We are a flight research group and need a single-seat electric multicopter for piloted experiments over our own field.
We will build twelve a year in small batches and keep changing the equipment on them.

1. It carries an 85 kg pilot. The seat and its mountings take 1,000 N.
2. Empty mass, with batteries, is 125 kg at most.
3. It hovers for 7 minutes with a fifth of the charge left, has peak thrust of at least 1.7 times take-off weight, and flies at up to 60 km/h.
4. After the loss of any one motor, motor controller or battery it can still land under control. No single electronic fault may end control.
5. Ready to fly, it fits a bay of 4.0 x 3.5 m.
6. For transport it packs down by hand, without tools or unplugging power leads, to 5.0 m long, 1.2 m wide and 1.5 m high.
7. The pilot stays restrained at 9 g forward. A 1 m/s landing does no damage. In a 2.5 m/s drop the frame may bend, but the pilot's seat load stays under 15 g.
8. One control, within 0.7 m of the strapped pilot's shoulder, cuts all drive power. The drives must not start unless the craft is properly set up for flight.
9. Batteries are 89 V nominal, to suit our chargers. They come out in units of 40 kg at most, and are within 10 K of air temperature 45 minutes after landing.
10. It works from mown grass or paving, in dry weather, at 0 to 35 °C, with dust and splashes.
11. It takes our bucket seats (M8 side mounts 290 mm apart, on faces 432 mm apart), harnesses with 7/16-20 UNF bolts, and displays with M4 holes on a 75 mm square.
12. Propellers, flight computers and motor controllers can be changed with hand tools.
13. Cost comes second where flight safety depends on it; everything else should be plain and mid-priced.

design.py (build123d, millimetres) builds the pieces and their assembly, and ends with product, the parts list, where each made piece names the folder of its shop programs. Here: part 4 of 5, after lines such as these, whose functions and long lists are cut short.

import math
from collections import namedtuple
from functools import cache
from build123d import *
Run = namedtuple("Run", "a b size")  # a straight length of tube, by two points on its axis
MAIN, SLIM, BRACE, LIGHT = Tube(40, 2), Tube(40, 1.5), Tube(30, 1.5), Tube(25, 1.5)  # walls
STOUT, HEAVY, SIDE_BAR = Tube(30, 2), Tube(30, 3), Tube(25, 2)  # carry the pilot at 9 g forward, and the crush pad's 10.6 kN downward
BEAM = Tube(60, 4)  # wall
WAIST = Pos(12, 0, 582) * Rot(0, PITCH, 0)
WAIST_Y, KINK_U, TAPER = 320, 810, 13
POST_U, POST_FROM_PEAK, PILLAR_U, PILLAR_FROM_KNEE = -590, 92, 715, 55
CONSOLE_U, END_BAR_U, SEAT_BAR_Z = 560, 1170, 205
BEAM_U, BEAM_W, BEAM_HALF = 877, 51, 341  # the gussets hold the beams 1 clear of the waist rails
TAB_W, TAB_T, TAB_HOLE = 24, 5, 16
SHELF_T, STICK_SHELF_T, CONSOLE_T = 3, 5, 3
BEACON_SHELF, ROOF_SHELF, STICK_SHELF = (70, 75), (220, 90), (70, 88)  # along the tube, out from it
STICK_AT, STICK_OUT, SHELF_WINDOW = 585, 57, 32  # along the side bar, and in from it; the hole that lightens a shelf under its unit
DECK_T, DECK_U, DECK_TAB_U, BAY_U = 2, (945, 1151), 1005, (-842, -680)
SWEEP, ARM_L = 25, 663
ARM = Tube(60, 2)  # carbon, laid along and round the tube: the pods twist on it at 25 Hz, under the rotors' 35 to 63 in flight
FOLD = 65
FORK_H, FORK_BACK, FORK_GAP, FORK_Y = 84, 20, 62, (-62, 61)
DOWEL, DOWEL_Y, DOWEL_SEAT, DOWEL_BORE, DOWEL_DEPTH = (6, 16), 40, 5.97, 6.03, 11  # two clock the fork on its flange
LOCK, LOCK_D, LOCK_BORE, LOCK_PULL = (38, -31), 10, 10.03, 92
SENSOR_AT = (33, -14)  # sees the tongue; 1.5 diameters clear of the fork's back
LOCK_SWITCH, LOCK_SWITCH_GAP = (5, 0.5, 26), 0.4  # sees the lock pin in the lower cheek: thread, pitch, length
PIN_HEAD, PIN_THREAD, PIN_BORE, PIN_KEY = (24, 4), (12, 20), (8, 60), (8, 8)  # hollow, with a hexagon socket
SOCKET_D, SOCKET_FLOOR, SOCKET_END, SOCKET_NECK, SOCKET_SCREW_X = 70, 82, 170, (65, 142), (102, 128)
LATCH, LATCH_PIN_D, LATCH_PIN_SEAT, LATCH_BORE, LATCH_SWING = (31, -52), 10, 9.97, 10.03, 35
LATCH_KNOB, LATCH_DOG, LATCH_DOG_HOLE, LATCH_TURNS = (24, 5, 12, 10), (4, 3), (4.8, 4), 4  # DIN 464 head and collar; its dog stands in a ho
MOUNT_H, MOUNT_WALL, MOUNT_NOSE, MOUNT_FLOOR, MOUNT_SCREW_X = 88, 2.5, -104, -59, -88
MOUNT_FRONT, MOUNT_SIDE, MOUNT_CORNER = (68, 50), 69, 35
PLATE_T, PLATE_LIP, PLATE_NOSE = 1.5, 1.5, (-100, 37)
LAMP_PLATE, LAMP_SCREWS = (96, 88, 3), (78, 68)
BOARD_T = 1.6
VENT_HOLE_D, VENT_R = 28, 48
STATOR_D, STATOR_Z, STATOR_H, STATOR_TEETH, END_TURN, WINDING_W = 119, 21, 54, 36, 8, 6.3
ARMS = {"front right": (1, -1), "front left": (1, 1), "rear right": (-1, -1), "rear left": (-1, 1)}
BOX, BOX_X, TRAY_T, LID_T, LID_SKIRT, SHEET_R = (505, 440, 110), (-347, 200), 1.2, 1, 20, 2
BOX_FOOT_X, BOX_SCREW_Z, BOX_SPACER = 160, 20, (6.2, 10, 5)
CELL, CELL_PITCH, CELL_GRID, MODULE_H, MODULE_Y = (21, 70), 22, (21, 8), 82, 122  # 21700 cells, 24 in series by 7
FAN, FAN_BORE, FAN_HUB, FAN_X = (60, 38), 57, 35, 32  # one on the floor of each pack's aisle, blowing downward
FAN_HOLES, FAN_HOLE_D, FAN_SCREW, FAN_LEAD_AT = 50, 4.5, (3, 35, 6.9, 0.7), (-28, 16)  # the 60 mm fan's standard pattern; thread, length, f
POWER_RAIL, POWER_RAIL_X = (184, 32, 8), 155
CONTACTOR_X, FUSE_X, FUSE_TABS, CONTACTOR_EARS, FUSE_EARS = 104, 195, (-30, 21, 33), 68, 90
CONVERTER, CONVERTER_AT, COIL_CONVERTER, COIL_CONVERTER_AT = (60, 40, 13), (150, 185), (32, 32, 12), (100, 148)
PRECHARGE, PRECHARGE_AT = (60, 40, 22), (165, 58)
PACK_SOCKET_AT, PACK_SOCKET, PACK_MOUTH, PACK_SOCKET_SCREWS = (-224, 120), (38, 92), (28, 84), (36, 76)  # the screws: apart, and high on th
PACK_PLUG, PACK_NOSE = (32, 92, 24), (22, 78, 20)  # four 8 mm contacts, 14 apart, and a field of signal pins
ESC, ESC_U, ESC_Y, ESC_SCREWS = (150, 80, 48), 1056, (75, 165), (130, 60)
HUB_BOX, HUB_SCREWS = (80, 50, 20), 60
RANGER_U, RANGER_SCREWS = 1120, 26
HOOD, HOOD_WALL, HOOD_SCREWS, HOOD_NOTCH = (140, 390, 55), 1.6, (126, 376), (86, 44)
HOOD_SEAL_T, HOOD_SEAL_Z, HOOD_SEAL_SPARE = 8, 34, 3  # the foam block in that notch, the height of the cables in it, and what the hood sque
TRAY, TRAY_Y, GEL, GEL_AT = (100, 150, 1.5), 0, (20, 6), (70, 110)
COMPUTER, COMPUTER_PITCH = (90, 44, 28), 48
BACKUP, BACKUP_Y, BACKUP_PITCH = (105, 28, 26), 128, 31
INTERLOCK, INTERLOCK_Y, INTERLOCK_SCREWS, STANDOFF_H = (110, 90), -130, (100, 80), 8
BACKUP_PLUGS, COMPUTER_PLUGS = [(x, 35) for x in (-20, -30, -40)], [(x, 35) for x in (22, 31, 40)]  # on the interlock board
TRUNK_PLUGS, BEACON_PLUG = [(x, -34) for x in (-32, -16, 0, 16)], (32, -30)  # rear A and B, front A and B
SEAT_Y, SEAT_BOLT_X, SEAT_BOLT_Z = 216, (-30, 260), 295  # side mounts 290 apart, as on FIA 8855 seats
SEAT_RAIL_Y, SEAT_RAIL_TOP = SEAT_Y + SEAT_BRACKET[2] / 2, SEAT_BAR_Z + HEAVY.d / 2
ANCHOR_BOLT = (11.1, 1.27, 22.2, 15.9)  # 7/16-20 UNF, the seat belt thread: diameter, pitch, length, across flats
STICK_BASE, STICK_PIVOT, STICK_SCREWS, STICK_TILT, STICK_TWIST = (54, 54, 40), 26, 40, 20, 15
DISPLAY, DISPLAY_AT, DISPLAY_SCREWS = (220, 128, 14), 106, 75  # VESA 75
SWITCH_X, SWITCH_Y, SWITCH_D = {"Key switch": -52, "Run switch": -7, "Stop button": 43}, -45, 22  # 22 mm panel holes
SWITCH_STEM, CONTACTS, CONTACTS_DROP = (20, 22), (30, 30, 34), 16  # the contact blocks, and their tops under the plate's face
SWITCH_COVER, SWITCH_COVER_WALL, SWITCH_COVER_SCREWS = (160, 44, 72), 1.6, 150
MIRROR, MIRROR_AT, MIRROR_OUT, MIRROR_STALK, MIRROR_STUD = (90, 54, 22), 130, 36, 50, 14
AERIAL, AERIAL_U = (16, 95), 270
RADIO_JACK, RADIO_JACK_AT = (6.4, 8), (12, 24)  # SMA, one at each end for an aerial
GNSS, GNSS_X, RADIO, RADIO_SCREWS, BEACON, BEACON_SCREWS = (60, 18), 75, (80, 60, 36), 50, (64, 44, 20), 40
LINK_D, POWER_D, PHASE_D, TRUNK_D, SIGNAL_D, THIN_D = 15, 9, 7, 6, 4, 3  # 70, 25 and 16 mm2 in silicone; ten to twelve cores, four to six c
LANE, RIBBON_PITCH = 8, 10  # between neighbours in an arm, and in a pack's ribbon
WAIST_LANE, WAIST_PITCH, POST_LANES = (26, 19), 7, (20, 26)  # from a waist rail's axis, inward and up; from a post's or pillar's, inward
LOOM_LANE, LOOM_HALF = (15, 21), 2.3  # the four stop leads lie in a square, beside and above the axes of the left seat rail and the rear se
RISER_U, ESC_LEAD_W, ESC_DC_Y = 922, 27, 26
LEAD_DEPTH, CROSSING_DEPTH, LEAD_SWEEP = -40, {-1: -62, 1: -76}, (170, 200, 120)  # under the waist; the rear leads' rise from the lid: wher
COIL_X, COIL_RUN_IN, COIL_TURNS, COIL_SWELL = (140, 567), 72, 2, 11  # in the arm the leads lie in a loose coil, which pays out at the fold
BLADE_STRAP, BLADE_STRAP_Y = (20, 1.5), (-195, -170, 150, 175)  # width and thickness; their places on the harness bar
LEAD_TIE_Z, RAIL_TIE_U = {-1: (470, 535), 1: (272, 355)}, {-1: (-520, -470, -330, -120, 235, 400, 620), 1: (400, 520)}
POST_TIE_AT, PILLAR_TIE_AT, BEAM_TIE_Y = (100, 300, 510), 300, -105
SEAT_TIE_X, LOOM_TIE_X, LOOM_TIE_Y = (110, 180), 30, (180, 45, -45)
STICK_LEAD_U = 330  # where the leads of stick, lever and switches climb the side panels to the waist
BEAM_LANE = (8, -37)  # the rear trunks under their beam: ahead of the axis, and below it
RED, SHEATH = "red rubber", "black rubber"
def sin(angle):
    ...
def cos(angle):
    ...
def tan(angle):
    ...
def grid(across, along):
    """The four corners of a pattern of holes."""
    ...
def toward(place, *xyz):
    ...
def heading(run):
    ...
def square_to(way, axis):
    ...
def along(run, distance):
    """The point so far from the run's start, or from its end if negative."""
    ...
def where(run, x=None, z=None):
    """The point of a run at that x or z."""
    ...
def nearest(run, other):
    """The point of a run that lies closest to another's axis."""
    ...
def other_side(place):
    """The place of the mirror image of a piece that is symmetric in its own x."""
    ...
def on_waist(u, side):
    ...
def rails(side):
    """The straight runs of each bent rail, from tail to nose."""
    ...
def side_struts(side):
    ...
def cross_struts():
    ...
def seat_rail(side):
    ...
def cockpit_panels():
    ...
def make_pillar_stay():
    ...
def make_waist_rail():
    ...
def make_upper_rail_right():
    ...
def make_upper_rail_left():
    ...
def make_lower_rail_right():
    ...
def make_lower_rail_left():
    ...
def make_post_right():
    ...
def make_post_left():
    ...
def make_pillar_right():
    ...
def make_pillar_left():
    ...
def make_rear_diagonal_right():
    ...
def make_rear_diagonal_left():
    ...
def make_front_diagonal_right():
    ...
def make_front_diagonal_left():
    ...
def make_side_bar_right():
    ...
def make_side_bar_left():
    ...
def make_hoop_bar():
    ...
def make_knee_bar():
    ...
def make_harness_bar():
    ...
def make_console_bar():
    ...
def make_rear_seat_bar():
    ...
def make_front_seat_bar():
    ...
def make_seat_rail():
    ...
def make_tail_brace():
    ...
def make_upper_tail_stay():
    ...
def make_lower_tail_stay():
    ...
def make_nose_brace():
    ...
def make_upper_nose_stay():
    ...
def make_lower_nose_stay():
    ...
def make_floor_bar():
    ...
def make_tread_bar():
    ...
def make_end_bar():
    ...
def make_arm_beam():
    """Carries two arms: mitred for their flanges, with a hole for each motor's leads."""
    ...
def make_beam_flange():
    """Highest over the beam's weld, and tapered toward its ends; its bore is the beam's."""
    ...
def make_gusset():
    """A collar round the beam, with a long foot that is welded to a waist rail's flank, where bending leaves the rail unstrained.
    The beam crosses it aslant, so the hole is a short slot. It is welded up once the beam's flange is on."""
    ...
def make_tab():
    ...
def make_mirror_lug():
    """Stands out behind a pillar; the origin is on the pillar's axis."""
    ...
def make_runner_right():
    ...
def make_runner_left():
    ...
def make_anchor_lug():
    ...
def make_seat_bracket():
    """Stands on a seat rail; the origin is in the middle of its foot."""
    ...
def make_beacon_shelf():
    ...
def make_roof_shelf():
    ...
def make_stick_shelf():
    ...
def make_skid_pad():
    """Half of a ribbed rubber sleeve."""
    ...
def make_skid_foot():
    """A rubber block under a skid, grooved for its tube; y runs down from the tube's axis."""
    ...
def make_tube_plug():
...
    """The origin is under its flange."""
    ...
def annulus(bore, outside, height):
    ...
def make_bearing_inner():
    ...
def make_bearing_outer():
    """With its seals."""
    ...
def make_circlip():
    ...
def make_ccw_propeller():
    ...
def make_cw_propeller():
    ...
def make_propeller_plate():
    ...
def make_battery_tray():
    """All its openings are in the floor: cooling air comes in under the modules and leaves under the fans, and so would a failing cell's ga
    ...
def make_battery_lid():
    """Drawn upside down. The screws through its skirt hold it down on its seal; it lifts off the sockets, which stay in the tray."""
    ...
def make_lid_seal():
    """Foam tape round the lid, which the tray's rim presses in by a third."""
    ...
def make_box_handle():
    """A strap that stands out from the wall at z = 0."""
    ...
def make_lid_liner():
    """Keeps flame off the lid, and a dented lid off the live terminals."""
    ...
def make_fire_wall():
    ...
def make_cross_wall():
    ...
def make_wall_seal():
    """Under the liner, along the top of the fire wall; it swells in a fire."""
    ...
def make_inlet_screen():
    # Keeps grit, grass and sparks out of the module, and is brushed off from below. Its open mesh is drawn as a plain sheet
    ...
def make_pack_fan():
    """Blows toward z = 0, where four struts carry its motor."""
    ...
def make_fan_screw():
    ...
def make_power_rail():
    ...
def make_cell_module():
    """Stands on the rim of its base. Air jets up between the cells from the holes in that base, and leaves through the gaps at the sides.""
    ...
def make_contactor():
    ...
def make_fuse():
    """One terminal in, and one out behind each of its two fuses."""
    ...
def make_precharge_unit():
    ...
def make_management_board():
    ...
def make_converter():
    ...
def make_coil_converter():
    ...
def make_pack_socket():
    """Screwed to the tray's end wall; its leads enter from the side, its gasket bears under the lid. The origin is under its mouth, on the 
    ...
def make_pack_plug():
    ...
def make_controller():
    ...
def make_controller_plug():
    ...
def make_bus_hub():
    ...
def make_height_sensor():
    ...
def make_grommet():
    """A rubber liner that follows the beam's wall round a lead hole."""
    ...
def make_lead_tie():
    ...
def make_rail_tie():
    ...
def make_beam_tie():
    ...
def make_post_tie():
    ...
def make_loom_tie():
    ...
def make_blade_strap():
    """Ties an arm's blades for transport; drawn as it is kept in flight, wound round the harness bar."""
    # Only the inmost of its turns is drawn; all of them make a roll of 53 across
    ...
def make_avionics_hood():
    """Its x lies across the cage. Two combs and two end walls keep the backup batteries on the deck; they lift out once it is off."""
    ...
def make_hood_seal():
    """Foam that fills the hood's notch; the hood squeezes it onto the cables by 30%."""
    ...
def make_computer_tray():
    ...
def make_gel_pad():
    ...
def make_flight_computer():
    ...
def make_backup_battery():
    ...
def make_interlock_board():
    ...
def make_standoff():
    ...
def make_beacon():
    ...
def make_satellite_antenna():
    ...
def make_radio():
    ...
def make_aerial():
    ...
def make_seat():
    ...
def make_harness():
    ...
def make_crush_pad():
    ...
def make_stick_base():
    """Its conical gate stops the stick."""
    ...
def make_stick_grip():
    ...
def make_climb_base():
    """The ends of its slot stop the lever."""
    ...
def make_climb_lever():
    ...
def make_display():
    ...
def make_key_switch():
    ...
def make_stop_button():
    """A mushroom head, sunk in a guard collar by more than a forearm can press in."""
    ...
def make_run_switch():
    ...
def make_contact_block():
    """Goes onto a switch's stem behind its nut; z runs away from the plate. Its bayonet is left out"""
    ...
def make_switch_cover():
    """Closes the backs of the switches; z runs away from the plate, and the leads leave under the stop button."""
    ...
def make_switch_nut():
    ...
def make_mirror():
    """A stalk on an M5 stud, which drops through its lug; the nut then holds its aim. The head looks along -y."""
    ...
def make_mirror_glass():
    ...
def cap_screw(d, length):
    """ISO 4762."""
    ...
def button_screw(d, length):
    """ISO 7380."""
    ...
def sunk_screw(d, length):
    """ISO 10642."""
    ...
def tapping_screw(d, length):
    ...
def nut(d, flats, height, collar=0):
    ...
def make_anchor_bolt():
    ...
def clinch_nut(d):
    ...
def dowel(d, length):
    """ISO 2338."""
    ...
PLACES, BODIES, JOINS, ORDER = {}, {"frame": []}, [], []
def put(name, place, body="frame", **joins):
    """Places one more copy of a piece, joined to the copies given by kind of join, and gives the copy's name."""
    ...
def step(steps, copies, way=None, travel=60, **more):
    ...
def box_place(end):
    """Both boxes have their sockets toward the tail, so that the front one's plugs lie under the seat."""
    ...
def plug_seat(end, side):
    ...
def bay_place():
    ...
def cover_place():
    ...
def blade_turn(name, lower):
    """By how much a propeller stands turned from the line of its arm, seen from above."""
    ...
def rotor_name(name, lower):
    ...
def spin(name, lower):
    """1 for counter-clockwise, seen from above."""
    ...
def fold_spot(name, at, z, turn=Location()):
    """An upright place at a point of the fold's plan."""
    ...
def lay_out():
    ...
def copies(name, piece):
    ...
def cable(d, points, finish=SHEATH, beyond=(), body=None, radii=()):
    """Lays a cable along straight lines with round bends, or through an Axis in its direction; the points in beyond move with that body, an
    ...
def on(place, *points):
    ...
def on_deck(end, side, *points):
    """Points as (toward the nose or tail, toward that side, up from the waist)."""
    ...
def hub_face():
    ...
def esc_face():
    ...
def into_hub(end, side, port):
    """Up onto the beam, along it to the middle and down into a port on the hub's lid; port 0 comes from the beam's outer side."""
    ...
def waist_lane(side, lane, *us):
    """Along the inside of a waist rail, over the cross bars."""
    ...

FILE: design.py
def lay_arm_cables(name):
    """Each motor's own three phase leads and Hall lead, which are drawn through the arm before their contacts are latched into the controller's plug;
    the lamp's lead; and that of the fold switch and the lock switch, which lie in series."""
    end, side = ARMS[name]
    in_arm = lambda *points: [fold_spot(name, (x, y), z).position for x, y, z in points]
    face, wall = esc_face(), BEAM_U + BEAM.d / 2 + 9

    def coil(lane):
        """From a lane out to the tube's wall, round it, and back into the lane."""
        start, radius = math.degrees(math.atan2(lane[1], lane[0])), min(math.hypot(*lane) + COIL_SWELL, ARM.d / 2 - ARM.wall - SIGNAL_D / 2 - 0.5)
        pitch, marks = (COIL_X[1] - COIL_X[0] - 2 * COIL_RUN_IN) / (4 * COIL_TURNS - 2), []
        for k in range(4 * COIL_TURNS - 1):
            angle = start + 90 * (k + 1)
            at = (COIL_X[0] + COIL_RUN_IN + k * pitch, radius * cos(angle), radius * sin(angle))
            marks.append((at, (at[0] + 2 * pitch / math.pi, at[1] - at[2], at[2] + at[1])))
        first, last = (((x, *lane), (x + 1, *lane)) for x in COIL_X)
        return [Axis(a, b - a) for a, b in (in_arm(*mark) for mark in (first, *marks, last))]

    def into_arm(y, w, lane):
        """In through a hole in the beam, and along it to the fork."""
        mitre = BEAM_HALF - lane[0] * tan(SWEEP / 2)
        return on_deck(end, side, (wall + 0.15 * w, y, BEAM_W + w), (BEAM_U + lane[0], y, BEAM_W + lane[1]), (BEAM_U + lane[0], mitre, BEAM_W + lane[1]))

    for lower, y in enumerate(ESC_Y[::-1]):
        way = 1 - 2 * lower
        coils = way * (MOUNT_H / 2 + PLATE_T + STATOR_Z - END_TURN)
        for d, beside, w in [*((PHASE_D, 0, k * LANE) for k in (-1, 0, 1)), (SIGNAL_D, way * LANE, 0)]:
            lane, nest = (way * LANE + beside, w), -way * w * cos(45)
            vent = (ARM_L + nest - abs(beside) * cos(45), way * (VENT_R + nest + abs(beside) * cos(45)))
            start = on_deck(end, side, (face, y + beside, ESC_LEAD_W + w), (face - 9 + 0.15 * w, y + beside, ESC_LEAD_W + w))
            cable(d, start + into_arm(y + beside, w, lane), SHEATH, in_arm((SOCKET_FLOOR, *lane)) + coil(lane) + in_arm((ARM_L - VENT_R + LANE - abs(beside) / 2, *lane), (*vent, w), (*vent, coils)), f"{name} arm")
        for sign in (1, -1):
            lay_pack_lead(end, side, lower, sign)
        port, turn = 10 + 8 * lower, ESC_U + ESC[0] / 2 + 26 - 8 * lower
        cable(SIGNAL_D, on_deck(end, side, (ESC_U + ESC[0] / 2, y, 14), (turn, y, 14), (turn, port, 14), (ESC_U + HUB_BOX[0] / 2, port, 14)))
    lane, y = (-LANE, 2 * LANE), ESC_Y[0] - LANE - 1
    cable(SIGNAL_D, on_deck(end, side, (hub_face(), 19, 15), (face + 4, 19, 15), (wall + 10, y, BEAM_W + 7)) + into_arm(y, 7, lane)[1:], SHEATH,
          in_arm((SOCKET_FLOOR, *lane)) + coil(lane) + in_arm((ARM_L - 20, *lane), (ARM_L + 40, 0, 0), (ARM_L + MOUNT_FRONT[0] + LAMP_PLATE[2], 0, 0)), f"{name} arm")
    tail = -FORK_GAP / 2 - 26
    cable(THIN_D, in_arm((*SENSOR_AT, tail), (*SENSOR_AT, tail - 14)) + on_deck(end, side, (BEAM_U + 38, WAIST_Y - 55, -26)) + into_hub(end, side, 0))
    x, y, z = lock_switch_at()
    x += LOCK_SWITCH[2]
    cable(THIN_D, in_arm((x, y, z), (x + 11, y, z), (x + 11, y, tail), (SENSOR_AT[0] + 4, SENSOR_AT[1] - 1, tail + 3)))


def on_plug(end, side, lane, *aheads):
    """Points level with a pack's plug, from its front face forward, or if negative from its rear face back."""
    face = math.copysign(PACK_PLUG[0] / 2, aheads[-1])
    return [plug_seat(end, side).position + Vector(face + ahead, side * lane * RIBBON_PITCH, PACK_PLUG[2] / 2) for ahead in aheads]


def ribbon(end, side, lane, depth=LEAD_DEPTH):
    """Up a diagonal and on under the waist, as one of five cables side by side: the pack's loom, two leads from it and two from the far pack."""
    diagonal = side_struts(side)["front diagonal" if end > 0 else "rear diagonal"].run
    beside = Vector(0, side * (lane * RIBBON_PITCH - (STOUT.d + POWER_D + 4 * RIBBON_PITCH + 2) / 2), 0)
    foot, head = where(diagonal, z=250 if end > 0 else 400) + beside, nearest(diagonal, Run(*on_deck(1, side, (0, WAIST_Y, depth), (1, WAIST_Y, depth)), None)) + beside
    return [foot, head, *on_deck(end, side, (KINK_U + 6 * lane, abs(head.Y), depth))]


def under_seat(side, lane):
    """Toward the nose: under the rear seat bar, beside the seat rail, and out under it and the front bar to the front diagonal."""
    reach, (rear, front) = (HEAVY.d + POWER_D) / 2 + 1, (end.X for end in seat_rail(side).run[:2])
    beside, outside = SEAT_RAIL_Y - reach + (lane - 2) * RIBBON_PITCH, abs(ribbon(1, side, lane)[0].Y) - 10
    return [Vector(x, side * y, SEAT_BAR_Z - reach * under) for x, y, under in ((rear - 45, beside, 1), (rear + 25, beside, 1), (rear + 85, beside, 0), (front - 155, beside, 0),
                                                                               (front - 110 - 4 * lane, beside, 1), (front - 30 - 4 * lane, outside, 1), (front + 12, outside, 1))]


def from_near_pack(d, end, side, lane, onward):
    if end < 0:
        rise, *radii = LEAD_SWEEP
        return cable(d, on_plug(end, side, lane, 0, rise) + ribbon(end, side, lane) + onward, radii=radii)
    way = under_seat(side, lane)[3:]
    cable(d, on_plug(end, side, lane, 0, 24 - 3 * lane) + [way[0] - Vector(100 + 3 * lane, 0, 0)] + way + ribbon(end, side, lane) + onward)


def lay_pack_lead(end, side, lower, sign):
    """A pack feeds the upper motor at its own corner and the lower motor diagonally opposite, which turn opposite ways."""
    y, depth = ESC_Y[1 - lower] + sign * ESC_DC_Y, CROSSING_DEPTH[side] if lower else LEAD_DEPTH
    riser = on_deck(end, side, (RISER_U, y, depth), (RISER_U, y, ESC_LEAD_W), (esc_face(), y, ESC_LEAD_W))
    if not lower:
        return from_near_pack(POWER_D, end, side, (sign - 1) / 2, riser)
    lane = (3 - sign) / 2
    way = under_seat(-side, lane if end > 0 else lane - 3)
    start = on_plug(-1, -side, lane, 0, 30) + [way[0] - Vector(230, 0, 12)] + way if end > 0 else on_plug(1, -side, lane, 0, -20) + way[1::-1]
    cable(POWER_D, start + ribbon(end, -side, lane, depth) + riser)


def lay_pack_cables(end, k):
    """Inside a box: module, contactor, a fuse for each motor, socket; the precharge unit bridges the contactor, the coil converter feeds its coil, and the management board the fan."""
    box, level, over = box_place(end), TRAY_T + MODULE_H + 8.5, TRAY_T + MODULE_H + 22
    at = lambda *points: on(box, *[(k * x, -k * y, z) for x, y, z in points])
    socket_x, socket_y = k * (PACK_SOCKET_AT[0] + PACK_SOCKET[0] / 2), PACK_SOCKET_AT[1]
    post, rail, board = MODULE_Y - 70, TRAY_T + POWER_RAIL[2], MODULE_Y + 50
    cable(LINK_D, at((25.5, post - 4.3, level), (CONTACTOR_X - 17.7, 3.7, level)), RED)
    cable(LINK_D, at((CONTACTOR_X + 19, 0, level), (FUSE_X + FUSE_TABS[0] - 6, 0, level)), RED)
    for n, tab in enumerate(FUSE_TABS[1:]):
        x, y = FUSE_X + tab, socket_y - 7 + 11 * n
        cable(POWER_D, at((x, 6, level), *([(x, y, level), (socket_x, y, level)] if k > 0 else [(x, socket_y - PACK_SOCKET[1] / 2, level)])), RED)
        x, y = -20 + k * 9.4 * (n - 0.5), y - 22
        cable(POWER_D, at((x, post + 5.2, level), (x, y, level), (socket_x, y, level)))
    (x, y), high = PRECHARGE_AT, level + 9
    face = x - PRECHARGE[0] / 2
    for beside, terminal in ((-8, 9), (4, -9)):
        cable(THIN_D, at((face, y + beside, level), (CONTACTOR_X + terminal, y + beside, level), (CONTACTOR_X + terminal, 4.5, level)), RED)
    cable(THIN_D, at((face, y + 14, high), (50, y + 14, high), (50, board - 38, high), (50, board - 24, TRAY_T + MODULE_H + 12)))
    x, y = FAN_X + FAN_LEAD_AT[0], FAN_LEAD_AT[1]
    cable(SIGNAL_D, at((x, y, TRAY_T + FAN[1]), (x, y, high), (x, board - 38, high), (x, board - 24, TRAY_T + MODULE_H + 12)))
    (x, y), half = COIL_CONVERTER_AT, COIL_CONVERTER[0] / 2
    cable(SIGNAL_D, at((CONTACTOR_X, 18, rail + 72), (CONTACTOR_X, 18, over), (x, y - 14, over), (x, y + 4, TRAY_T + MODULE_H + COIL_CONVERTER[2])))
    cable(SIGNAL_D, at((65, y + 6, level - 2), (x - half, y + 6, level - 2)))
    cable(SIGNAL_D, at((x - k * half, y - 10, level - 2), (x - k * (half + 12), y - 15, level - 2), (socket_x, y - 15, level - 2)))
    cable(SIGNAL_D, at((k * 65, CONVERTER_AT[1], level - 2), (k * (CONVERTER_AT[0] - CONVERTER[0] / 2), CONVERTER_AT[1], level - 2)))
    cable(SIGNAL_D, at((-k * 65, board + 20, level + 0.5), (-k * 100, board + 20, level + 8), (-k * 100, board + 20, TRAY_T + MODULE_H)))
    cable(TRUNK_D, at((-k * 65, board + 4, level - 1), (-k * 130, board + 4, level - 1), (-k * 170, socket_y + 36, level), (socket_x, socket_y + 36, level)))


def lay_avionics_cables():
    bay = bay_place()
    plug = lambda at, *heights: on(bay, *[(at[0], INTERLOCK_Y + at[1], z) for z in (STANDOFF_H - DECK_T + BOARD_T, *heights)])
    for k in (0, 1, 2):
        for at, y, top in ((BACKUP_PLUGS[k], BACKUP_Y + (k - 1) * BACKUP_PITCH, BACKUP[2]), (COMPUTER_PLUGS[k], TRAY_Y + (k - 1) * COMPUTER_PITCH, GEL[1] + TRAY[2] + 14)):
            cable(SIGNAL_D, plug(at, 44) + on(bay, (at[0], y, 44), (at[0], y, top)))
    through_seal = lambda at, beyond: plug(at, HOOD_SEAL_Z) + on(bay, (at[0], -HOOD[1] / 2 - beyond, HOOD_SEAL_Z))
    for k in (0, 1):
        u, y, w = BEAM_U - BEAM_LANE[0] + 8 * k - 4, -HOOD[1] / 2 - 30 - 8 * k, BEAM_W + BEAM_LANE[1]
        cable(TRUNK_D, through_seal(TRUNK_PLUGS[k], 30 + 8 * k) + on_deck(-1, 1, (-BAY_U[0] - 4, y, w), (u, y, w), (u, 3.5 - 7 * k, w), (hub_face(), 3.5 - 7 * k, w)))
        off_deck = on_deck(1, -1, (BAY_U[1] + 40, HOOD[1] / 2 + 50 - 8 * k, HOOD_SEAL_Z))
        cable(TRUNK_D, through_seal(TRUNK_PLUGS[2 + k], 50 - 8 * k) + off_deck + waist_lane(-1, k + 1, POST_U + 50, KINK_U - 40) + into_hub(1, -1, k + 2))
    return through_seal(BEACON_PLUG, 24)


def behind_post():
    """From the right post's axis toward the beacon's lead, which passes behind the harness bar."""
    return square_to(Vector(-1, 1, 0), heading(side_struts(-1)["post"].run))


def lay_stop_leads():
    """Each pack has a lead of its own to one contact of the stop button and one of the key. They drop behind the seat's wall, and cross under the seat, out of the feet's reach."""
    (key, run, stop), back = SWITCH_X.values(), CONTACTS_DROP - CONSOLE_T + CONTACTS[2]
    inside = lambda *points: on(cover_place(), *points)
    outlet, bar_x, z = inside((stop, 0, SWITCH_COVER[2] + 90))[0], seat_rail(1).run.a.X, SEAT_BAR_Z + LOOM_LANE[1]
    y, x = SEAT_RAIL_Y + LOOM_LANE[0], bar_x - LOOM_LANE[0]
    for end in (1, -1):
        for side in (-1, 1):
            a, b = side * LOOM_HALF, -end * LOOM_HALF
            face, ahead = on_plug(end, side, -3, 0, -30 if end > 0 else 300)
            loom = [Vector(outlet.X + a, outlet.Y + b, z - a), Vector(LOOM_TIE_X + 20, y + b, z - a), Vector(x - b, y + b, z - a)]
            turn = Vector(loom[-1].X, face.Y, loom[-1].Z)
            cable(SIGNAL_D, inside((stop + a, -b, back)) + loom + [turn, turn + Vector(26 * end, 0, 0), ahead, face])
            beside = side * (8 + 3 * end)
            cable(THIN_D, inside((key + 9, beside, back), (key + 9, beside, back + 12), (stop - 11, beside, back + 12), (stop - 11, beside, back)))
    cable(THIN_D, inside((key - 6, 0, back), (key - 6, 0, back + 18), (run - 5, 0, back + 18), (run - 5, 0, CONTACTS[2] - CONSOLE_T)))
    lane = waist_lane(1, 2, STICK_LEAD_U, KINK_U - 40)
    cable(THIN_D, inside((run + 5, 0, CONTACTS[2] - CONSOLE_T), (run + 5, 0, back + 6), (stop - 8, 0, back + 6), (stop - 8, 0, SWITCH_COVER[2] + 12), (stop - 8, -24, SWITCH_COVER[2] + 12))
          + [lane[0] - toward(WAIST, 0, 0, 1) * 270] + lane + into_hub(1, 1, 3))

def lay_cockpit_cables(seats, to_beacon):
    inside = lambda run, at, side, gap=POST_LANES[0]: along(run, at) + Vector(0, -side * gap, 0)
    post, beacon = side_struts(-1)["post"].run, seats["Beacon shelf"] * Pos(0, BEACON_SHELF[1] - 30, SHELF_T + 5)
    way = math.copysign(1, -toward(beacon, 1, 0, 0).Y)
    cable(THIN_D, to_beacon + [along(post, at) + behind_post() * POST_LANES[1] for at in (70, -50)] + on(beacon, (way * 90, 0, 0), (way * BEACON[0] / 2, 0, 0)))
    roof, forward = seats["Roof shelf"] * Pos(0, ROOF_SHELF[1] / 2 + 5, 0), KINK_U - 40
    for side, shelf in ((-1, seats["stick"]), (1, other_side(seats["stick"]))):
        way, pillar = math.copysign(1, side * toward(roof, 1, 0, 0).Y), side_struts(side)["pillar"].run
        cable(THIN_D, on(roof, *[(way * x, y, z) for x, y, z in ((GNSS_X, GNSS[0] / 2, 8), (GNSS_X, 56, 8), (GNSS_X, 56, -18), (25, 56, -18), (25, RADIO[1] / 2, -18))]))
        to_radio = lambda y, jack=0: on(roof, (way * 100, y, -RADIO_JACK_AT[1]), (way * (RADIO[0] / 2 + jack), y, -RADIO_JACK_AT[1]))
        aerial = (seats["aerial"] if side < 0 else other_side(seats["aerial"])) * Pos(0, TAB_HOLE, 0)
        cable(THIN_D, on(aerial, (0, -AERIAL[0] / 2, 20), (0, -TAB_HOLE - MAIN.d / 2, 26)) + on_deck(1, side, (AERIAL_U + 30, WAIST_Y - 18, 24), (PILLAR_U - 60, WAIST_Y - 18, 24))
              + [inside(pillar, 70, side), inside(pillar, -90, side)] + to_radio(-RADIO_JACK_AT[0], RADIO_JACK[1]))
        base = shelf * Pos(0, STICK_OUT, 0)
        ahead = math.copysign(1, toward(base, 1, 0, 0).X)
        lane = waist_lane(side, 0, STICK_LEAD_U - 15, forward)
        cable(SIGNAL_D, on(base, (ahead * STICK_BASE[0] / 2, 0, 14), (ahead * 48, 0, 14)) + [lane[0] - toward(WAIST, 0, 0, 1) * 170] + lane + into_hub(1, side, 1))
        if side < 0:
            down = [inside(pillar, at, side, POST_LANES[1]) for at in (-110, 80)]
            cable(SIGNAL_D, to_radio(RADIO_JACK_AT[0])[::-1] + down + waist_lane(side, 3, forward) + into_hub(1, side, 4))
    display = cockpit_panels()["Display plate"].place
    cable(SIGNAL_D, on(display, (0, DISPLAY_AT, CONSOLE_T), (0, DISPLAY_AT, -24)) + on_deck(1, 1, (CONSOLE_U + 30, 30, 24), (CONSOLE_U + 30, WAIST_Y - 33, 24)) + waist_lane(1, 1, forward) + into_hub(1, 1, 2))
    lay_stop_leads()


def lay_cables(seats):
    for name in ARMS:
        lay_arm_cables(name)
    for end in (1, -1):
        for side in (-1, 1):
            lay_pack_cables(end, side)
            from_near_pack(TRUNK_D, end, side, -2, on_deck(end, side, (RISER_U, 11, -32), (RISER_U, 11, 13), (hub_face(), 11, 13)))
    ranger = on_deck(-1, 1, (RANGER_U - 11, 0, -8), (RISER_U + 14, 29, -8), (RISER_U + 14, 29, 64), (ESC_U, 0, 64), (ESC_U, 0, DECK_T + HUB_BOX[2]))
    cable(THIN_D, ranger)
    lay_cockpit_cables(seats, lay_avionics_cables())


def tie_cables(tubes):
    def tie(name, host, run, at, toward_cable):
        place = Plane(at, x_dir=square_to(Vector(toward_cable), heading(run)), z_dir=heading(run)).location
        step(ORDER, put(name, place, tie=tubes[host]), in_place="tied")

    for side in (-1, 1):
        struts, inward = {name: s.run for name, s in side_struts(side).items()}, (0, -side, 0)
        for end, name in ((-1, "rear diagonal"), (1, "front diagonal")):
            for z in LEAD_TIE_Z[end]:
                tie("Lead tie", (name, side), struts[name], where(struts[name], z=z), inward)
        for x in SEAT_TIE_X:
            tie("Lead tie", ("seat rail", side), seat_rail(side).run, where(seat_rail(side).run, x=x), inward)
        tie("Post tie", ("pillar", side), struts["pillar"], along(struts["pillar"], PILLAR_TIE_AT), inward)
        for u in RAIL_TIE_U[side]:
            tie("Rail tie", ("waist", side), rails(side)["waist"][1], on_waist(u, side), toward(WAIST, 0, -side * (WAIST_LANE[0] + 2 * WAIST_PITCH), WAIST_LANE[1]))
    post, rail, bar = side_struts(-1)["post"].run, seat_rail(1).run, cross_struts()["rear seat bar"].run
    for at in POST_TIE_AT:
        tie("Post tie", ("post", -1), post, along(post, at), behind_post())
    tie("Loom tie", ("seat rail", 1), rail, where(rail, x=LOOM_TIE_X), (0, *LOOM_LANE))
    for y in LOOM_TIE_Y:
        tie("Loom tie", "rear seat bar", bar, Vector(bar.a.X, y, bar.a.Z), (-LOOM_LANE[0], 0, LOOM_LANE[1]))
    beam = Run(*on_deck(-1, 1, (BEAM_U, BEAM_TIE_Y, BEAM_W), (BEAM_U, 0, BEAM_W)), BEAM)
    tie("Beam tie", ("beam", -1), beam, beam.a, toward(WAIST, BEAM_LANE[0], 0, BEAM_LANE[1]))
    harness = cross_struts()["harness bar"].run
    for y in BLADE_STRAP_Y:
        tie("Blade strap", "harness bar", harness, Vector(harness.a.X, y, harness.a.Z), (0, 0, 1))


def show():
    rotors = [(name, lower) for name in ARMS for lower in (0, 1)]
    spun = lambda turns, parked=0: {rotor_name(*rotor): 360 * turns * spin(*rotor) - parked * blade_turn(*rotor) for rotor in rotors}
    return [{"move": {**spun(4), "climb lever": 15, "stick.tilt": 12}, "seconds": 1.4, "steady": True},
            {"move": {**spun(8), "stick.tilt": 0, "stick.lean": 12, "stick.turn": 10}, "seconds": 1.2, "steady": True},
            {"move": {**spun(10, 1), "climb lever": 0, "stick.lean": 0, "stick.turn": 0}, "seconds": 1.0},
            {"move": {f"{name} latch screw": 360 * LATCH_TURNS for name in ARMS}, "seconds": 0.4},
            {"move": {f"{name} {joint}": to for name in ARMS for joint, to in (("latch", LATCH_SWING), ("lock pin", LOCK_PULL))}, "seconds": 0.6},
            {"move": {f"{name} fold": FOLD for name in ARMS}, "seconds": 1.5}]


if __name__ == "__main__":
    lay_out()
    assembly = Compound(children=[
        *copies("Waist rail", make_waist_rail()),  # Waist rail
        *copies("Upper rail right", make_upper_rail_right()),  # Upper rail right
        *copies("Upper rail left", make_upper_rail_left()),  # Upper rail left
        *copies("Lower rail right", make_lower_rail_right()),  # Lower rail right
        *copies("Lower rail left", make_lower_rail_left()),  # Lower rail left
        *copies("Post right", make_post_right()),  # Post right
        *copies("Post left", make_post_left()),  # Post left
        *copies("Pillar right", make_pillar_right()),  # Pillar right
        *copies("Pillar left", make_pillar_left()),  # Pillar left
        *copies("Pillar stay", make_pillar_stay()),  # Pillar stay
        *copies("Rear diagonal right", make_rear_diagonal_right()),  # Rear diagonal right
        *copies("Rear diagonal left", make_rear_diagonal_left()),  # Rear diagonal left
        *copies("Front diagonal right", make_front_diagonal_right()),  # Front diagonal right
        *copies("Front diagonal left", make_front_diagonal_left()),  # Front diagonal left
        *copies("Side bar right", make_side_bar_right()),  # Side bar right
        *copies("Side bar left", make_side_bar_left()),  # Side bar left
        *copies("Hoop bar", make_hoop_bar()),  # Hoop bar
        *copies("Knee bar", make_knee_bar()),  # Knee bar
        *copies("Harness bar", make_harness_bar()),  # Harness bar
        *copies("Console bar", make_console_bar()),  # Console bar
        *copies("Rear seat bar", make_rear_seat_bar()),  # Rear seat bar
        *copies("Front seat bar", make_front_seat_bar()),  # Front seat bar
        *copies("Seat rail", make_seat_rail()),  # Seat rail
        *copies("Tail brace", make_tail_brace()),  # Tail brace
        *copies("Upper tail stay", make_upper_tail_stay()),  # Upper tail stay
        *copies("Lower tail stay", make_lower_tail_stay()),  # Lower tail stay
        *copies("Nose brace", make_nose_brace()),  # Nose brace
        *copies("Upper nose stay", make_upper_nose_stay()),  # Upper nose stay
        *copies("Lower nose stay", make_lower_nose_stay()),  # Lower nose stay
        *copies("Floor bar", make_floor_bar()),  # Floor bar
        *copies("Tread bar", make_tread_bar()),  # Tread bar
        *copies("End bar", make_end_bar()),  # End bar
        *copies("Arm beam", make_arm_beam()),  # Arm beam
        *copies("Beam flange", make_beam_flange()),  # Beam flange
        *copies("Gusset", make_gusset()),  # Gusset
        *copies("Tab", make_tab()),  # Tab
        *copies("Mirror lug", make_mirror_lug()),  # Mirror lug
        *copies("Runner right", make_runner_right()),  # Runner right
        *copies("Runner left", make_runner_left()),  # Runner left
        *copies("Anchor lug", make_anchor_lug()),  # Anchor lug
        *copies("Seat bracket", make_seat_bracket()),  # Seat bracket
        *copies("Beacon shelf", make_beacon_shelf()),  # Beacon shelf
        *copies("Roof shelf", make_roof_shelf()),  # Roof shelf
        *copies("Stick shelf", make_stick_shelf()),  # Stick shelf
        *copies("Upper side panel", make_upper_side_panel()),  # Upper side panel
        *copies("Lower side panel", make_lower_side_panel()),  # Lower side panel
        *copies("Head guard", make_head_guard()),  # Head guard
        *copies("Tail fin", make_tail_fin()),  # Tail fin
        *copies("Foot plate", make_foot_plate()),  # Foot plate
        *copies("Switch plate", make_switch_plate()),  # Switch plate
        *copies("Switch cover", make_switch_cover()),  # Switch cover
        *copies("Display plate", make_display_plate()),  # Display plate
        *copies("Nose panel", make_nose_panel()),  # Nose panel
        *copies("Controller deck", make_controller_deck()),  # Controller deck
        *copies("Avionics deck", make_avionics_deck()),  # Avionics deck
        *copies("Battery tray", make_battery_tray()),  # Battery tray
        *copies("Battery lid", make_battery_lid()),  # Battery lid
        *copies("Power rail", make_power_rail()),  # Power rail
        *copies("Computer tray", make_computer_tray()),  # Computer tray
        *copies("Avionics hood", make_avionics_hood()),  # Avionics hood
        *copies("Hood seal", make_hood_seal()),  # Hood seal
        *copies("Interlock board", make_interlock_board()),  # Interlock board
        *copies("Fork", make_fork()),  # Fork
        *copies("Arm socket", make_arm_socket()),  # Arm socket
        *copies("Latch", make_latch()),  # Latch
        *copies("Hinge pin", make_hinge_pin()),  # Hinge pin
        *copies("Hinge bush", make_hinge_bush()),  # Hinge bush
        *copies("Arm tube", make_arm_tube()),  # Arm tube
        *copies("Motor mount", make_motor_mount()),  # Motor mount
        *copies("Motor plate", make_motor_plate()),  # Motor plate
        *copies("Motor base", make_motor_base()),  # Motor base
        *copies("Bell", make_bell()),  # Bell
        *copies("Propeller plate", make_propeller_plate()),  # Propeller plate
        *copies("Motor shaft", make_motor_shaft()),  # Motor shaft
        *copies("Inner spacer", make_inner_spacer()),  # Inner spacer
        *copies("Outer spacer", make_outer_spacer()),  # Outer spacer
        *copies("Lamp plate", make_lamp_plate()),  # Lamp plate
        *copies("Lamp board", make_lamp_board()),  # Lamp board
        *copies("Green lens", make_lens()),  # Green lens
        *copies("Red lens", make_lens()),  # Red lens
        *copies("Stator", make_stator()),  # Stator
        *copies("Magnet ring", make_magnet_ring()),  # Magnet ring
        *copies("Lead bush", make_lead_bush()),  # Lead bush
        *copies("Bearing inner ring", make_bearing_inner()),  # Bearing inner ring
        *copies("Bearing outer ring", make_bearing_outer()),  # Bearing outer ring
        *copies("Circlip", make_circlip()),  # Circlip
        *copies("CCW propeller", make_ccw_propeller()),  # CCW propeller
        *copies("CW propeller", make_cw_propeller()),  # CW propeller
        *copies("Motor controller", make_controller()),  # Motor controller
        *copies("Controller plug", make_controller_plug()),  # Controller plug
        *copies("Bus hub", make_bus_hub()),  # Bus hub
        *copies("Height sensor", make_height_sensor()),  # Height sensor
        *copies("Cell module", make_cell_module()),  # Cell module
        *copies("Lid liner", make_lid_liner()),  # Lid liner
        *copies("Lid seal", make_lid_seal()),  # Lid seal
        *copies("Fire wall", make_fire_wall()),  # Fire wall
        *copies("Cross wall", make_cross_wall()),  # Cross wall
        *copies("Wall seal", make_wall_seal()),  # Wall seal
        *copies("Inlet screen", make_inlet_screen()),  # Inlet screen
        *copies("Pack fan", make_pack_fan()),  # Pack fan
        *copies("Box handle", make_box_handle()),  # Box handle
        *copies("Management board", make_management_board()),  # Management board
        *copies("Converter", make_converter()),  # Converter
        *copies("Coil converter", make_coil_converter()),  # Coil converter
        *copies("Contactor", make_contactor()),  # Contactor
        *copies("Fuse", make_fuse()),  # Fuse
        *copies("Precharge unit", make_precharge_unit()),  # Precharge unit
        *copies("Pack socket", make_pack_socket()),  # Pack socket
        *copies("Pack plug", make_pack_plug()),  # Pack plug
        *copies("Flight computer", make_flight_computer()),  # Flight computer
        *copies("Backup battery", make_backup_battery()),  # Backup battery
        *copies("Gel pad", make_gel_pad()),  # Gel pad
        *copies("Beacon", make_beacon()),  # Beacon
        *copies("Satellite antenna", make_satellite_antenna()),  # Satellite antenna
        *copies("Radio", make_radio()),  # Radio
        *copies("Aerial", make_aerial()),  # Aerial
        *copies("Mirror", make_mirror()),  # Mirror
        *copies("Mirror glass", make_mirror_glass()),  # Mirror glass
        *copies("Display", make_display()),  # Display
        *copies("Key switch", make_key_switch()),  # Key switch
        *copies("Stop button", make_stop_button()),  # Stop button
        *copies("Run switch", make_run_switch()),  # Run switch
        *copies("Key contacts", make_contact_block()),  # Key contacts
        *copies("Stop contacts", make_contact_block()),  # Stop contacts
        *copies("Switch nut", make_switch_nut()),  # Switch nut
        *copies("Stick base", make_stick_base()),  # Stick base
        *copies("Stick grip", make_stick_grip()),  # Stick grip
        *copies("Climb base", make_climb_base()),  # Climb base
        *copies("Climb lever", make_climb_lever()),  # Climb lever
        *copies("Seat", make_seat()),  # Seat
        *copies("Harness", make_harness()),  # Harness
        *copies("Anchor bolt", make_anchor_bolt()),  # Anchor bolt
        *copies("Anchor nut", nut(ANCHOR_BOLT[0], ANCHOR_BOLT[3], 8.5, 3)),  # Anchor nut
        *copies("Crush pad", make_crush_pad()),  # Crush pad
        *copies("Skid pad", make_skid_pad()),  # Skid pad
        *copies("Skid foot", make_skid_foot()),  # Skid foot
        *copies("Tube plug", make_tube_plug()),  # Tube plug
        *copies("Edge trim", make_edge_trim()),  # Edge trim
        *copies("Grommet", make_grommet()),  # Grommet
        *copies("Cable liner", make_cable_liner()),  # Cable liner
        *copies("Lead tie", make_lead_tie()),  # Lead tie
        *copies("Rail tie", make_rail_tie()),  # Rail tie
        *copies("Post tie", make_post_tie()),  # Post tie
        *copies("Beam tie", make_beam_tie()),  # Beam tie
        *copies("Loom tie", make_loom_tie()),  # Loom tie
        *copies("Arm band", make_arm_band()),  # Arm band
        *copies("Blade strap", make_blade_strap()),  # Blade strap
        *copies("Lock pin", make_lock_pin()),  # Lock pin
        *copies("Fold switch", make_fold_switch()),  # Fold switch
        *copies("Lock switch", make_lock_switch()),  # Lock switch
        *copies("Panel screw", button_screw(5, 8)),  # Panel screw
        *copies("Screw M3x8", button_screw(3, 8)),  # Screw M3x8
        *copies("Lens screw", button_screw(3, 16)),  # Lens screw
        *copies("Fan screw", make_fan_screw()),  # Fan screw
        *copies("Screw M4x6", button_screw(4, 6)),  # Screw M4x6
        *copies("Screw M4x8", button_screw(4, 8)),  # Screw M4x8
        *copies("Screw M4x10", button_screw(4, 10)),  # Screw M4x10
        *copies("Screw M6x8", button_screw(6, 8)),  # Screw M6x8
        *copies("Screw M6x12", button_screw(6, 12)),  # Screw M6x12
        *copies("Screw M6x16", button_screw(6, 16)),  # Screw M6x16
        *copies("Seat screw", button_screw(8, 20)),  # Seat screw
        *copies("Propeller screw", button_screw(8, 50)),  # Propeller screw
        *copies("Bell screw", sunk_screw(4, 12)),  # Bell screw
        *copies("Fork screw", cap_screw(8, 25)),  # Fork screw
        *copies("Arm screw", make_arm_screw()),  # Arm screw
        *copies("Hood screw", tapping_screw(2.9, 9.5)),  # Hood screw
        *copies("Lock nut M12", nut(12, 18, 10.8, 3.6)),  # Lock nut M12
        *copies("Lock nut M5", nut(5, 8, 4.7, 1.5)),  # Lock nut M5
        *copies("Shaft nut", nut(16, 24, 14.8, 4.8)),  # Shaft nut
        *copies("Washer M12", annulus(13, 24, 2.5)),  # Washer M12
        *copies("Box spacer", annulus(*BOX_SPACER)),  # Box spacer
        *copies("Wave washer", make_wave_washer()),  # Wave washer
        *copies("Latch pin", dowel(LATCH_PIN_D, 80)),  # Latch pin
        *copies("Fork dowel", dowel(*DOWEL)),  # Fork dowel
        *copies("Latch screw", make_latch_screw()),  # Latch screw
        *copies("Clinch nut M4", clinch_nut(4)),  # Clinch nut M4
        *copies("Clinch nut M5", clinch_nut(5)),  # Clinch nut M5
        *copies("Clinch nut M6", clinch_nut(6)),  # Clinch nut M6
        *copies("Standoff", make_standoff()),  # Standoff
    ])

    def tapped_holes(places, d=4, pitch=0.7, depth=8):
        return [{"male": False, "d": d, "pitch": pitch, "from": [x, y, 0], "to": [x, y, depth]} for x, y in places]

    def stud(d, pitch, start, end):
        return {"male": True, "d": d, "pitch": pitch, "from": [0, 0, start], "to": [0, 0, end]}

    AL6061, AL7075, AL5052 = "aluminium 6061-T6", "aluminium 7075-T6", "aluminium 5052-H32"
    BLACK, ANODISED = "#1e201f paint", "#222423 anodised aluminium"
    MOTOR = "frameless outrunner motor 119 x 54, 89 V, 25 N m rated, 18 kW peak, with Hall sensors"
    PACK_CONNECTOR = "keyed battery connector, latching, with panel gasket, 12 signal pins and four 8 mm contacts of 200 A, 350 A for 60 s"
    KEY_UNIT = "key switch 22 mm, key free only when off, with five separate gold-plated contacts 24 V 2 A"
    STOP_UNIT = "guarded emergency stop button 22 mm with four separate contacts 24 V 5 A"
    MIRROR_UNIT = "rear-view mirror housing on an M5 stud"
    STICK_UNIT = "three-axis Hall joystick 5 V with two isolated outputs, centring springs and detent"
    CLIMB_UNIT = "Hall lever 5 V with two isolated outputs, centring spring and detent"
    socket_wall = TRAY_T - BOX[0] / 2 - PACK_SOCKET_AT[0]

    product = {
        "name": "Voltline Skyla V2 single-seat multicopter",
        "yearly": 12,
        "pieces": {
            "Waist rail": {"folder": "waist_rail", "material": AL6061, "finish": BLACK},
            "Upper rail right": {"folder": "upper_rail_right", "material": AL6061, "finish": BLACK},
            "Upper rail left": {"folder": "upper_rail_left", "material": AL6061, "finish": BLACK},
            "Lower rail right": {"folder": "lower_rail_right", "material": AL6061, "finish": BLACK},
            "Lower rail left": {"folder": "lower_rail_left", "material": AL6061, "finish": BLACK},
            "Post right": {"folder": "post_right", "material": AL6061, "finish": BLACK},
            "Post left": {"folder": "post_left", "material": AL6061, "finish": BLACK},
            "Pillar right": {"folder": "pillar_right", "material": AL6061, "finish": BLACK},
            "Pillar left": {"folder": "pillar_left", "material": AL6061, "finish": BLACK},
            "Pillar stay": {"folder": "pillar_stay", "material": AL6061, "finish": BLACK},
            "Rear diagonal right": {"folder": "rear_diagonal_right", "material": AL6061, "finish": BLACK},
            "Rear diagonal left": {"folder": "rear_diagonal_left", "material": AL6061, "finish": BLACK},
            "Front diagonal right": {"folder": "front_diagonal_right", "material": AL6061, "finish": BLACK},
            "Front diagonal left": {"folder": "front_diagonal_left", "material": AL6061, "finish": BLACK},
            "Side bar right": {"folder": "side_bar_right", "material": AL6061, "finish": BLACK},
            "Side bar left": {"folder": "side_bar_left", "material": AL6061, "finish": BLACK},
            "Hoop bar": {"folder": "hoop_bar", "material": AL6061, "finish": BLACK},
            "Knee bar": {"folder": "knee_bar", "material": AL6061, "finish": BLACK},
            "Harness bar": {"folder": "harness_bar", "material": AL6061, "finish": BLACK},
            "Console bar": {"folder": "console_bar", "material": AL6061, "finish": BLACK},
            "Rear seat bar": {"folder": "rear_seat_bar", "material": AL6061, "finish": BLACK},
            "Front seat bar": {"folder": "front_seat_bar", "material": AL6061, "finish": BLACK},
            "Seat rail": {"folder": "seat_rail", "material": AL6061, "finish": BLACK},
            "Tail brace": {"folder": "tail_brace", "material": AL6061, "finish": BLACK},
            "Upper tail stay": {"folder": "upper_tail_stay", "material": AL6061, "finish": BLACK},
            "Lower tail stay": {"folder": "lower_tail_stay", "material": AL6061, "finish": BLACK},
            "Nose brace": {"folder": "nose_brace", "material": AL6061, "finish": BLACK},
            "Upper nose stay": {"folder": "upper_nose_stay", "material": AL6061, "finish": BLACK},
            "Lower nose stay": {"folder": "lower_nose_stay", "material": AL6061, "finish": BLACK},
            "Floor bar": {"folder": "floor_bar", "material": AL6061, "finish": BLACK},
            "Tread bar": {"folder": "tread_bar", "material": AL6061, "finish": BLACK},
            "End bar": {"folder": "end_bar", "material": AL6061, "finish": BLACK},
            "Arm beam": {"folder": "arm_beam", "material": AL6061, "finish": BLACK},
            "Beam flange": {"folder": "beam_flange", "material": AL6061, "finish": BLACK},
            "Gusset": {"folder": "gusset", "material": AL6061, "finish": BLACK},
            "Tab": {"folder": "tab", "material": AL6061, "finish": BLACK},
            "Mirror lug": {"folder": "mirror_lug", "material": AL6061, "finish": BLACK},
            "Runner right": {"folder": "runner_right", "material": AL5052, "finish": BLACK},
            "Runner left": {"folder": "runner_left", "material": AL5052, "finish": BLACK},
            "Anchor lug": {"folder": "anchor_lug", "material": AL6061, "finish": BLACK},
            "Seat bracket": {"folder": "seat_bracket", "material": AL6061, "finish": BLACK},
            "Beacon shelf": {"folder": "beacon_shelf", "material": AL6061, "finish": BLACK},
            "Roof shelf": {"folder": "roof_shelf", "material": AL6061, "finish": BLACK},
            "Stick shelf": {"folder": "stick_shelf", "material": AL6061, "finish": BLACK},
            "Upper side panel": {"folder": "upper_side_panel", "material": "ASA", "finish": "#303332 plastic"},
            "Lower side panel": {"folder": "lower_side_panel", "material": "ASA", "finish": "#303332 plastic"},
            "Head guard": {"folder": "head_guard", "material": "ASA", "finish": "#303332 plastic"},
            "Tail fin": {"folder": "tail_fin", "material": "ASA", "finish": "#303332 plastic"},
            "Foot plate": {"folder": "foot_plate", "material": AL6061, "finish": BLACK},
            "Switch plate": {"folder": "switch_plate", "material": AL6061, "finish": BLACK},
            "Switch cover": {"folder": "switch_cover", "material": "PETG", "finish": "black plastic"},
            "Display plate": {"folder": "display_plate", "material": AL6061, "finish": BLACK},
            "Nose panel": {"folder": "nose_panel", "material": AL5052, "finish": BLACK},
            "Controller deck": {"folder": "controller_deck", "material": AL5052, "finish": BLACK},
            "Avionics deck": {"folder": "avionics_deck", "material": AL5052, "finish": BLACK},
            "Battery tray": {"folder": "battery_tray", "material": AL5052, "finish": BLACK},
            "Battery lid": {"folder": "battery_lid", "material": AL5052, "finish": BLACK},
            "Power rail": {"folder": "power_rail", "material": "phenolic laminate", "finish": "brown plastic"},
            "Computer tray": {"folder": "computer_tray", "material": AL5052, "finish": "aluminium"},
            "Avionics hood": {"folder": "avionics_hood", "material": "PETG", "finish": "black plastic"},
            "Hood seal": {"folder": "hood_seal", "material": "foam", "finish": "black rubber"},
            "Interlock board": {"folder": "interlock_board", "material": "FR4", "finish": "green plastic"},
            "Fork": {"folder": "fork", "material": AL7075, "finish": ANODISED},
            "Arm socket": {"folder": "arm_socket", "material": AL7075, "finish": ANODISED},
            "Latch": {"folder": "latch", "material": AL7075, "finish": "#e8602c anodised aluminium"},
            "Hinge pin": {"folder": "hinge_pin", "material": "stainless steel 420", "finish": "stainless steel", "threads": [stud(PIN_THREAD[0], 1.75, -2.5 - FORK_H, 0.5 - FORK_H - PIN_THREAD[1])]},
            "Hinge bush": {"folder": "hinge_bush", "material": "phosphor bronze", "finish": "bronze"},
            "Motor mount": {"folder": "motor_mount", "material": AL6061, "finish": ANODISED},
            "Motor plate": {"folder": "motor_plate", "material": AL6061, "finish": ANODISED},
            "Motor base": {"folder": "motor_base", "material": AL6061, "finish": ANODISED},
            "Bell": {"folder": "bell", "material": AL6061, "finish": ANODISED},
            "Propeller plate": {"folder": "propeller_plate", "material": AL6061, "finish": ANODISED},
            "Motor shaft": {"folder": "motor_shaft", "material": "alloy steel 42CrMo4", "finish": "blackened steel"},
            "Inner spacer": {"folder": "inner_spacer", "material": AL6061, "finish": "aluminium"},
            "Outer spacer": {"folder": "outer_spacer", "material": AL6061, "finish": "aluminium"},
            "Lamp plate": {"folder": "lamp_plate", "material": AL5052, "finish": "aluminium"},
            "Lamp board": {"folder": "lamp_board", "material": "FR4", "finish": "white plastic"},
            "Green lens": {"folder": "lens", "material": "PETG", "finish": "#30e860 clear plastic"},
            "Red lens": {"folder": "lens", "material": "PETG", "finish": "#f03820 clear plastic"},
            "Stator": {"bought": MOTOR, "material": "electrical steel M270-35A", "finish": "copper", "grams": 1740},
            "Magnet ring": {"bought": MOTOR, "material": "steel", "finish": "blackened steel", "grams": 820},
            "Lead bush": {"bought": "nylon edge bush for a 28 mm hole", "material": "PA6", "finish": "black plastic", "grams": 2},
            "Arm tube": {"bought": "roll-wrapped 0/90 carbon tube 60 x 56, cut to 522 and cross-drilled", "material": "carbon fibre", "finish": "#1c1e20 plastic", "grams": 298},
            "Bearing inner ring": {"bought": "BEARING 6004"},  # sealed, with C4 clearance
            "Bearing outer ring": {"bought": "BEARING 6004"},
            "Circlip": {"bought": "circlip DIN 472 42 x 1.75", "material": "spring steel", "finish": "blackened steel", "grams": 5, "flexible": True},
            "CCW propeller": {"bought": "carbon propeller 47 x 18, counter-clockwise", "material": "carbon fibre", "finish": "#1c1e20 plastic", "grams": 430},
            "CW propeller": {"bought": "carbon propeller 47 x 18, clockwise", "material": "carbon fibre", "finish": "#1c1e20 plastic", "grams": 430},
            "Motor controller": {"bought": "brushless motor controller 24S 100 V 300 A, 360 A for 30 s, with two CAN ports and Hall input", "material": "aluminium", "finish": ANODISED, "grams": 740, "threads": tapped_holes(grid(*ESC_SCREWS))},
            "Controller plug": {"bought": "keyed latching plug with 5 signal pins and five 8 mm crimp contacts of 200 A, 350 A for 60 s", "material": "PA6-GF30", "finish": "black plastic", "grams": 80},
            "Bus hub": {"bought": "CAN and signal hub 12 V with two isolated channels, 20 latching ports", "material": "ABS", "finish": "black plastic", "grams": 60, "threads": tapped_holes([(k * HUB_SCREWS / 2, 0) for k in (-1, 1)])},
            "Height sensor": {"bought": "laser height sensor 5 V 0.6 W, 40 m", "material": "ABS", "finish": "black plastic", "grams": 20, "threads": tapped_holes([(0, k * RANGER_SCREWS / 2) for k in (-1, 1)], 3, 0.5)},
            "Cell module": {"bought": "lithium-ion module 24S7P of tabless 21700 cells of 7 milliohm, 89 V 28 Ah 490 A, 700 A for 30 s, with fusible cell links of 150 A and thermistors, air-cooled through its base, cell ends potted", "material": "steel", "finish": "#5a6f8c plastic", "grams": 11500},
            "Lid liner": {"bought": "mica sheet 488 x 423 x 0.5, notched", "material": "mica", "finish": "grey plastic", "grams": 214},
            "Fire wall": {"bought": "mica board 252 x 108 x 1", "material": "mica", "finish": "grey plastic", "grams": 59},
            "Cross wall": {"bought": "mica board 62 x 108 x 1", "material": "mica", "finish": "grey plastic", "grams": 14},
            "Wall seal": {"bought": "intumescent foam tape 8 x 3", "material": "foam", "finish": "grey rubber", "grams": 4},

            "Inlet screen": {"bought": "stainless wire mesh 444 x 158, aperture 0.4, wire 0.1, 64% open", "material": "stainless steel", "finish": "stainless steel", "grams": 18},
            "Pack fan": {"bought": "axial fan 60 x 60 x 38, 12 V 34 W, 40 l/s free and 2000 Pa shut, with speed input and tacho, damp-proof, aluminium frame", "material": "aluminium", "finish": "black plastic", "grams": 140},
            "Lid seal": {"bought": "closed-cell EPDM foam tape 8 x 3", "material": "foam", "finish": "black rubber", "grams": 7},
            "Box handle": {"bought": "strap handle 160 x 25 with a steel core, 50 kg", "material": "PA6", "finish": "black plastic", "grams": 25},
            "Management board": {"bought": "battery management and protection board 24S with two CAN ports and a fused 12 V 3 A fan output, potted", "material": "ABS", "finish": "black plastic", "grams": 90},
            "Converter": {"bought": "isolated DC-DC converter 43 to 160 V in, 14.4 V 7 A out, fused, with remote on", "material": "aluminium", "finish": "black plastic", "grams": 70},
            "Coil converter": {"bought": "isolated DC-DC converter 43 to 160 V in, 12 V 2.5 A out, fused, with remote on", "material": "aluminium", "finish": "black plastic", "grams": 25},
            "Contactor": {"bought": "sealed DC contactor 120 V 500 A, 700 A for 60 s, with auxiliary contact, coil 9 to 36 V 2 W with suppressor", "material": "ABS", "finish": "black plastic", "grams": 380},
            "Fuse": {"bought": "two DC fuses 125 V 315 A in one base", "material": "ceramic", "finish": "white plastic", "grams": 200},
            "Precharge unit": {"bought": "precharge relay with resistor 47 ohm 50 W, coil 12 V", "material": "ABS", "finish": "black plastic", "grams": 60},
            "Pack socket": {"bought": PACK_CONNECTOR, "material": "PA6-GF30", "finish": "black plastic", "grams": 115,
                            "threads": [{"male": False, "d": 4, "pitch": 0.7, "from": [socket_wall, y, PACK_SOCKET_SCREWS[1]], "to": [socket_wall + 8, y, PACK_SOCKET_SCREWS[1]]} for y in (-PACK_SOCKET_SCREWS[0] / 2, PACK_SOCKET_SCREWS[0] / 2)]},
            "Pack plug": {"bought": PACK_CONNECTOR, "material": "PA6-GF30", "finish": "black plastic", "grams": 100},
            "Flight computer": {"bought": "flight computer 12 V 3 W with rate and acceleration sensors, barometer and two CAN ports", "material": "ABS", "finish": "#e87020 plastic", "grams": 75},
            "Backup battery": {"bought": "lithium iron phosphate battery 4S 12.8 V 1.6 Ah 10 A with protection and thermistor", "material": "PVC", "finish": "blue plastic", "grams": 170},
            "Gel pad": {"bought": "self-adhesive damping pad 20 x 20 x 6", "material": "silicone", "finish": "grey rubber", "grams": 3},
            "Beacon": {"bought": "amber LED beacon 12 V 3 W", "material": "PC", "finish": "#ff8a20 plastic", "grams": 45, "threads": tapped_holes([(k * BEACON_SCREWS / 2, 0) for k in (-1, 1)])},
            "Satellite antenna": {"bought": "GNSS receiver with compass 5 V 0.5 W", "material": "ABS", "finish": "black plastic", "grams": 45, "threads": tapped_holes([(0, 0)])},
            "Radio": {"bought": "telemetry radio 12 V 4 W with two GNSS ports", "material": "ABS", "finish": "black plastic", "grams": 120, "threads": tapped_holes([(k * RADIO_SCREWS / 2, 0) for k in (-1, 1)])},
            "Aerial": {"bought": "stub aerial 900 MHz on an M5 stud", "material": "ABS", "finish": "black plastic", "grams": 25, "threads": [stud(5, 0.8, 0, -TAB_T - 2)]},
            "Mirror": {"bought": MIRROR_UNIT, "material": "ABS", "finish": "black plastic", "grams": 60, "threads": [stud(5, 0.8, 0, -MIRROR_STUD)]},
            "Mirror glass": {"bought": "blue-tinted mirror glass 85 x 49 x 2", "material": "glass", "finish": "#4fb0e8 paint", "grams": 20},
            "Display": {"bought": "flight display 10 inch 12 V 8 W, VESA 75", "material": "ABS", "finish": "black plastic", "grams": 420, "threads": tapped_holes(grid(DISPLAY_SCREWS, DISPLAY_SCREWS))},
            "Key switch": {"bought": KEY_UNIT, "material": "steel", "finish": "steel", "grams": 45, "threads": [stud(SWITCH_D, 1, 0, -14)]},
            "Stop button": {"bought": STOP_UNIT, "material": "PC", "finish": "red plastic", "grams": 45, "threads": [stud(SWITCH_D, 1, 0, -14)]},
            "Run switch": {"bought": "momentary push switch 22 mm 24 V 5 A", "material": "steel", "finish": "steel", "grams": 30, "threads": [stud(SWITCH_D, 1, 0, -14)]},
            "Key contacts": {"bought": KEY_UNIT, "material": "PA6", "finish": "black plastic", "grams": 30},
            "Stop contacts": {"bought": STOP_UNIT, "material": "PA6", "finish": "black plastic", "grams": 30},
            "Switch nut": {"bought": "panel nut M22 x 1", "material": "brass", "finish": "steel", "grams": 6, "threads": tapped_holes([(0, 0)], SWITCH_D, 1, 5)},
            "Stick base": {"bought": STICK_UNIT, "material": "ABS", "finish": "black plastic", "grams": 140, "threads": tapped_holes(grid(STICK_SCREWS, STICK_SCREWS))},
            "Stick grip": {"bought": STICK_UNIT, "material": "ABS", "finish": "black plastic", "grams": 70},
            "Climb base": {"bought": CLIMB_UNIT, "material": "ABS", "finish": "black plastic", "grams": 120, "threads": tapped_holes(grid(STICK_SCREWS, STICK_SCREWS))},
            "Climb lever": {"bought": CLIMB_UNIT, "material": "ABS", "finish": "black plastic", "grams": 50},
            "Seat": {"bought": "carbon bucket seat with head wings and foam, side mounts M8", "material": "carbon fibre", "finish": "#202222 plastic", "grams": 3300,
                     "threads": [{"male": False, "d": 8, "pitch": 1.25, "from": [x, k * SEAT_Y, SEAT_BOLT_Z], "to": [x, k * (SEAT_Y - 16), SEAT_BOLT_Z]} for x in SEAT_BOLT_X for k in (-1, 1)]},
            "Harness": {"bought": "five-point harness of 50 mm webbing, with bolt-in end plates", "material": "fabric", "finish": "black fabric", "grams": 850},
            "Anchor bolt": {"bought": "hexagon head seat belt bolt 7/16-20 UNF x 7/8", "material": "steel", "finish": "zinc steel", "grams": 29, "threads": [stud(*ANCHOR_BOLT[:2], 0, -ANCHOR_BOLT[2])]},
            "Anchor nut": {"bought": "nylon-insert nut 7/16-20 UNF", "material": "steel", "finish": "zinc steel", "grams": 10, "threads": tapped_holes([(0, 0)], *ANCHOR_BOLT[:2], 11.5)},
            "Crush pad": {"bought": "energy-absorbing seat foam 240 x 260 x 50, 95 kg/m3, crushing at 0.17 MPa", "material": "foam", "finish": "black fabric", "grams": 295},
            "Skid pad": {"bought": "ribbed rubber half sleeve for 40 mm tube", "material": "rubber", "finish": "black rubber", "grams": 40},
            "Skid foot": {"bought": "cast rubber block 84 x 50 x 49 with a groove for 40 mm tube", "material": "rubber", "finish": "black rubber", "grams": 170},
            "Tube plug": {"bought": "ribbed tube plug 40 x 2", "material": "LDPE", "finish": "black plastic", "grams": 8},
            "Edge trim": {"bought": "self-adhesive edge trim 12 x 6 for 1.5 mm sheet", "material": "rubber", "finish": "#e8602c plastic", "grams": 28},
            "Grommet": {"bought": "rubber edge grommet for a 38 mm hole", "material": "rubber", "finish": "black rubber", "grams": 3},
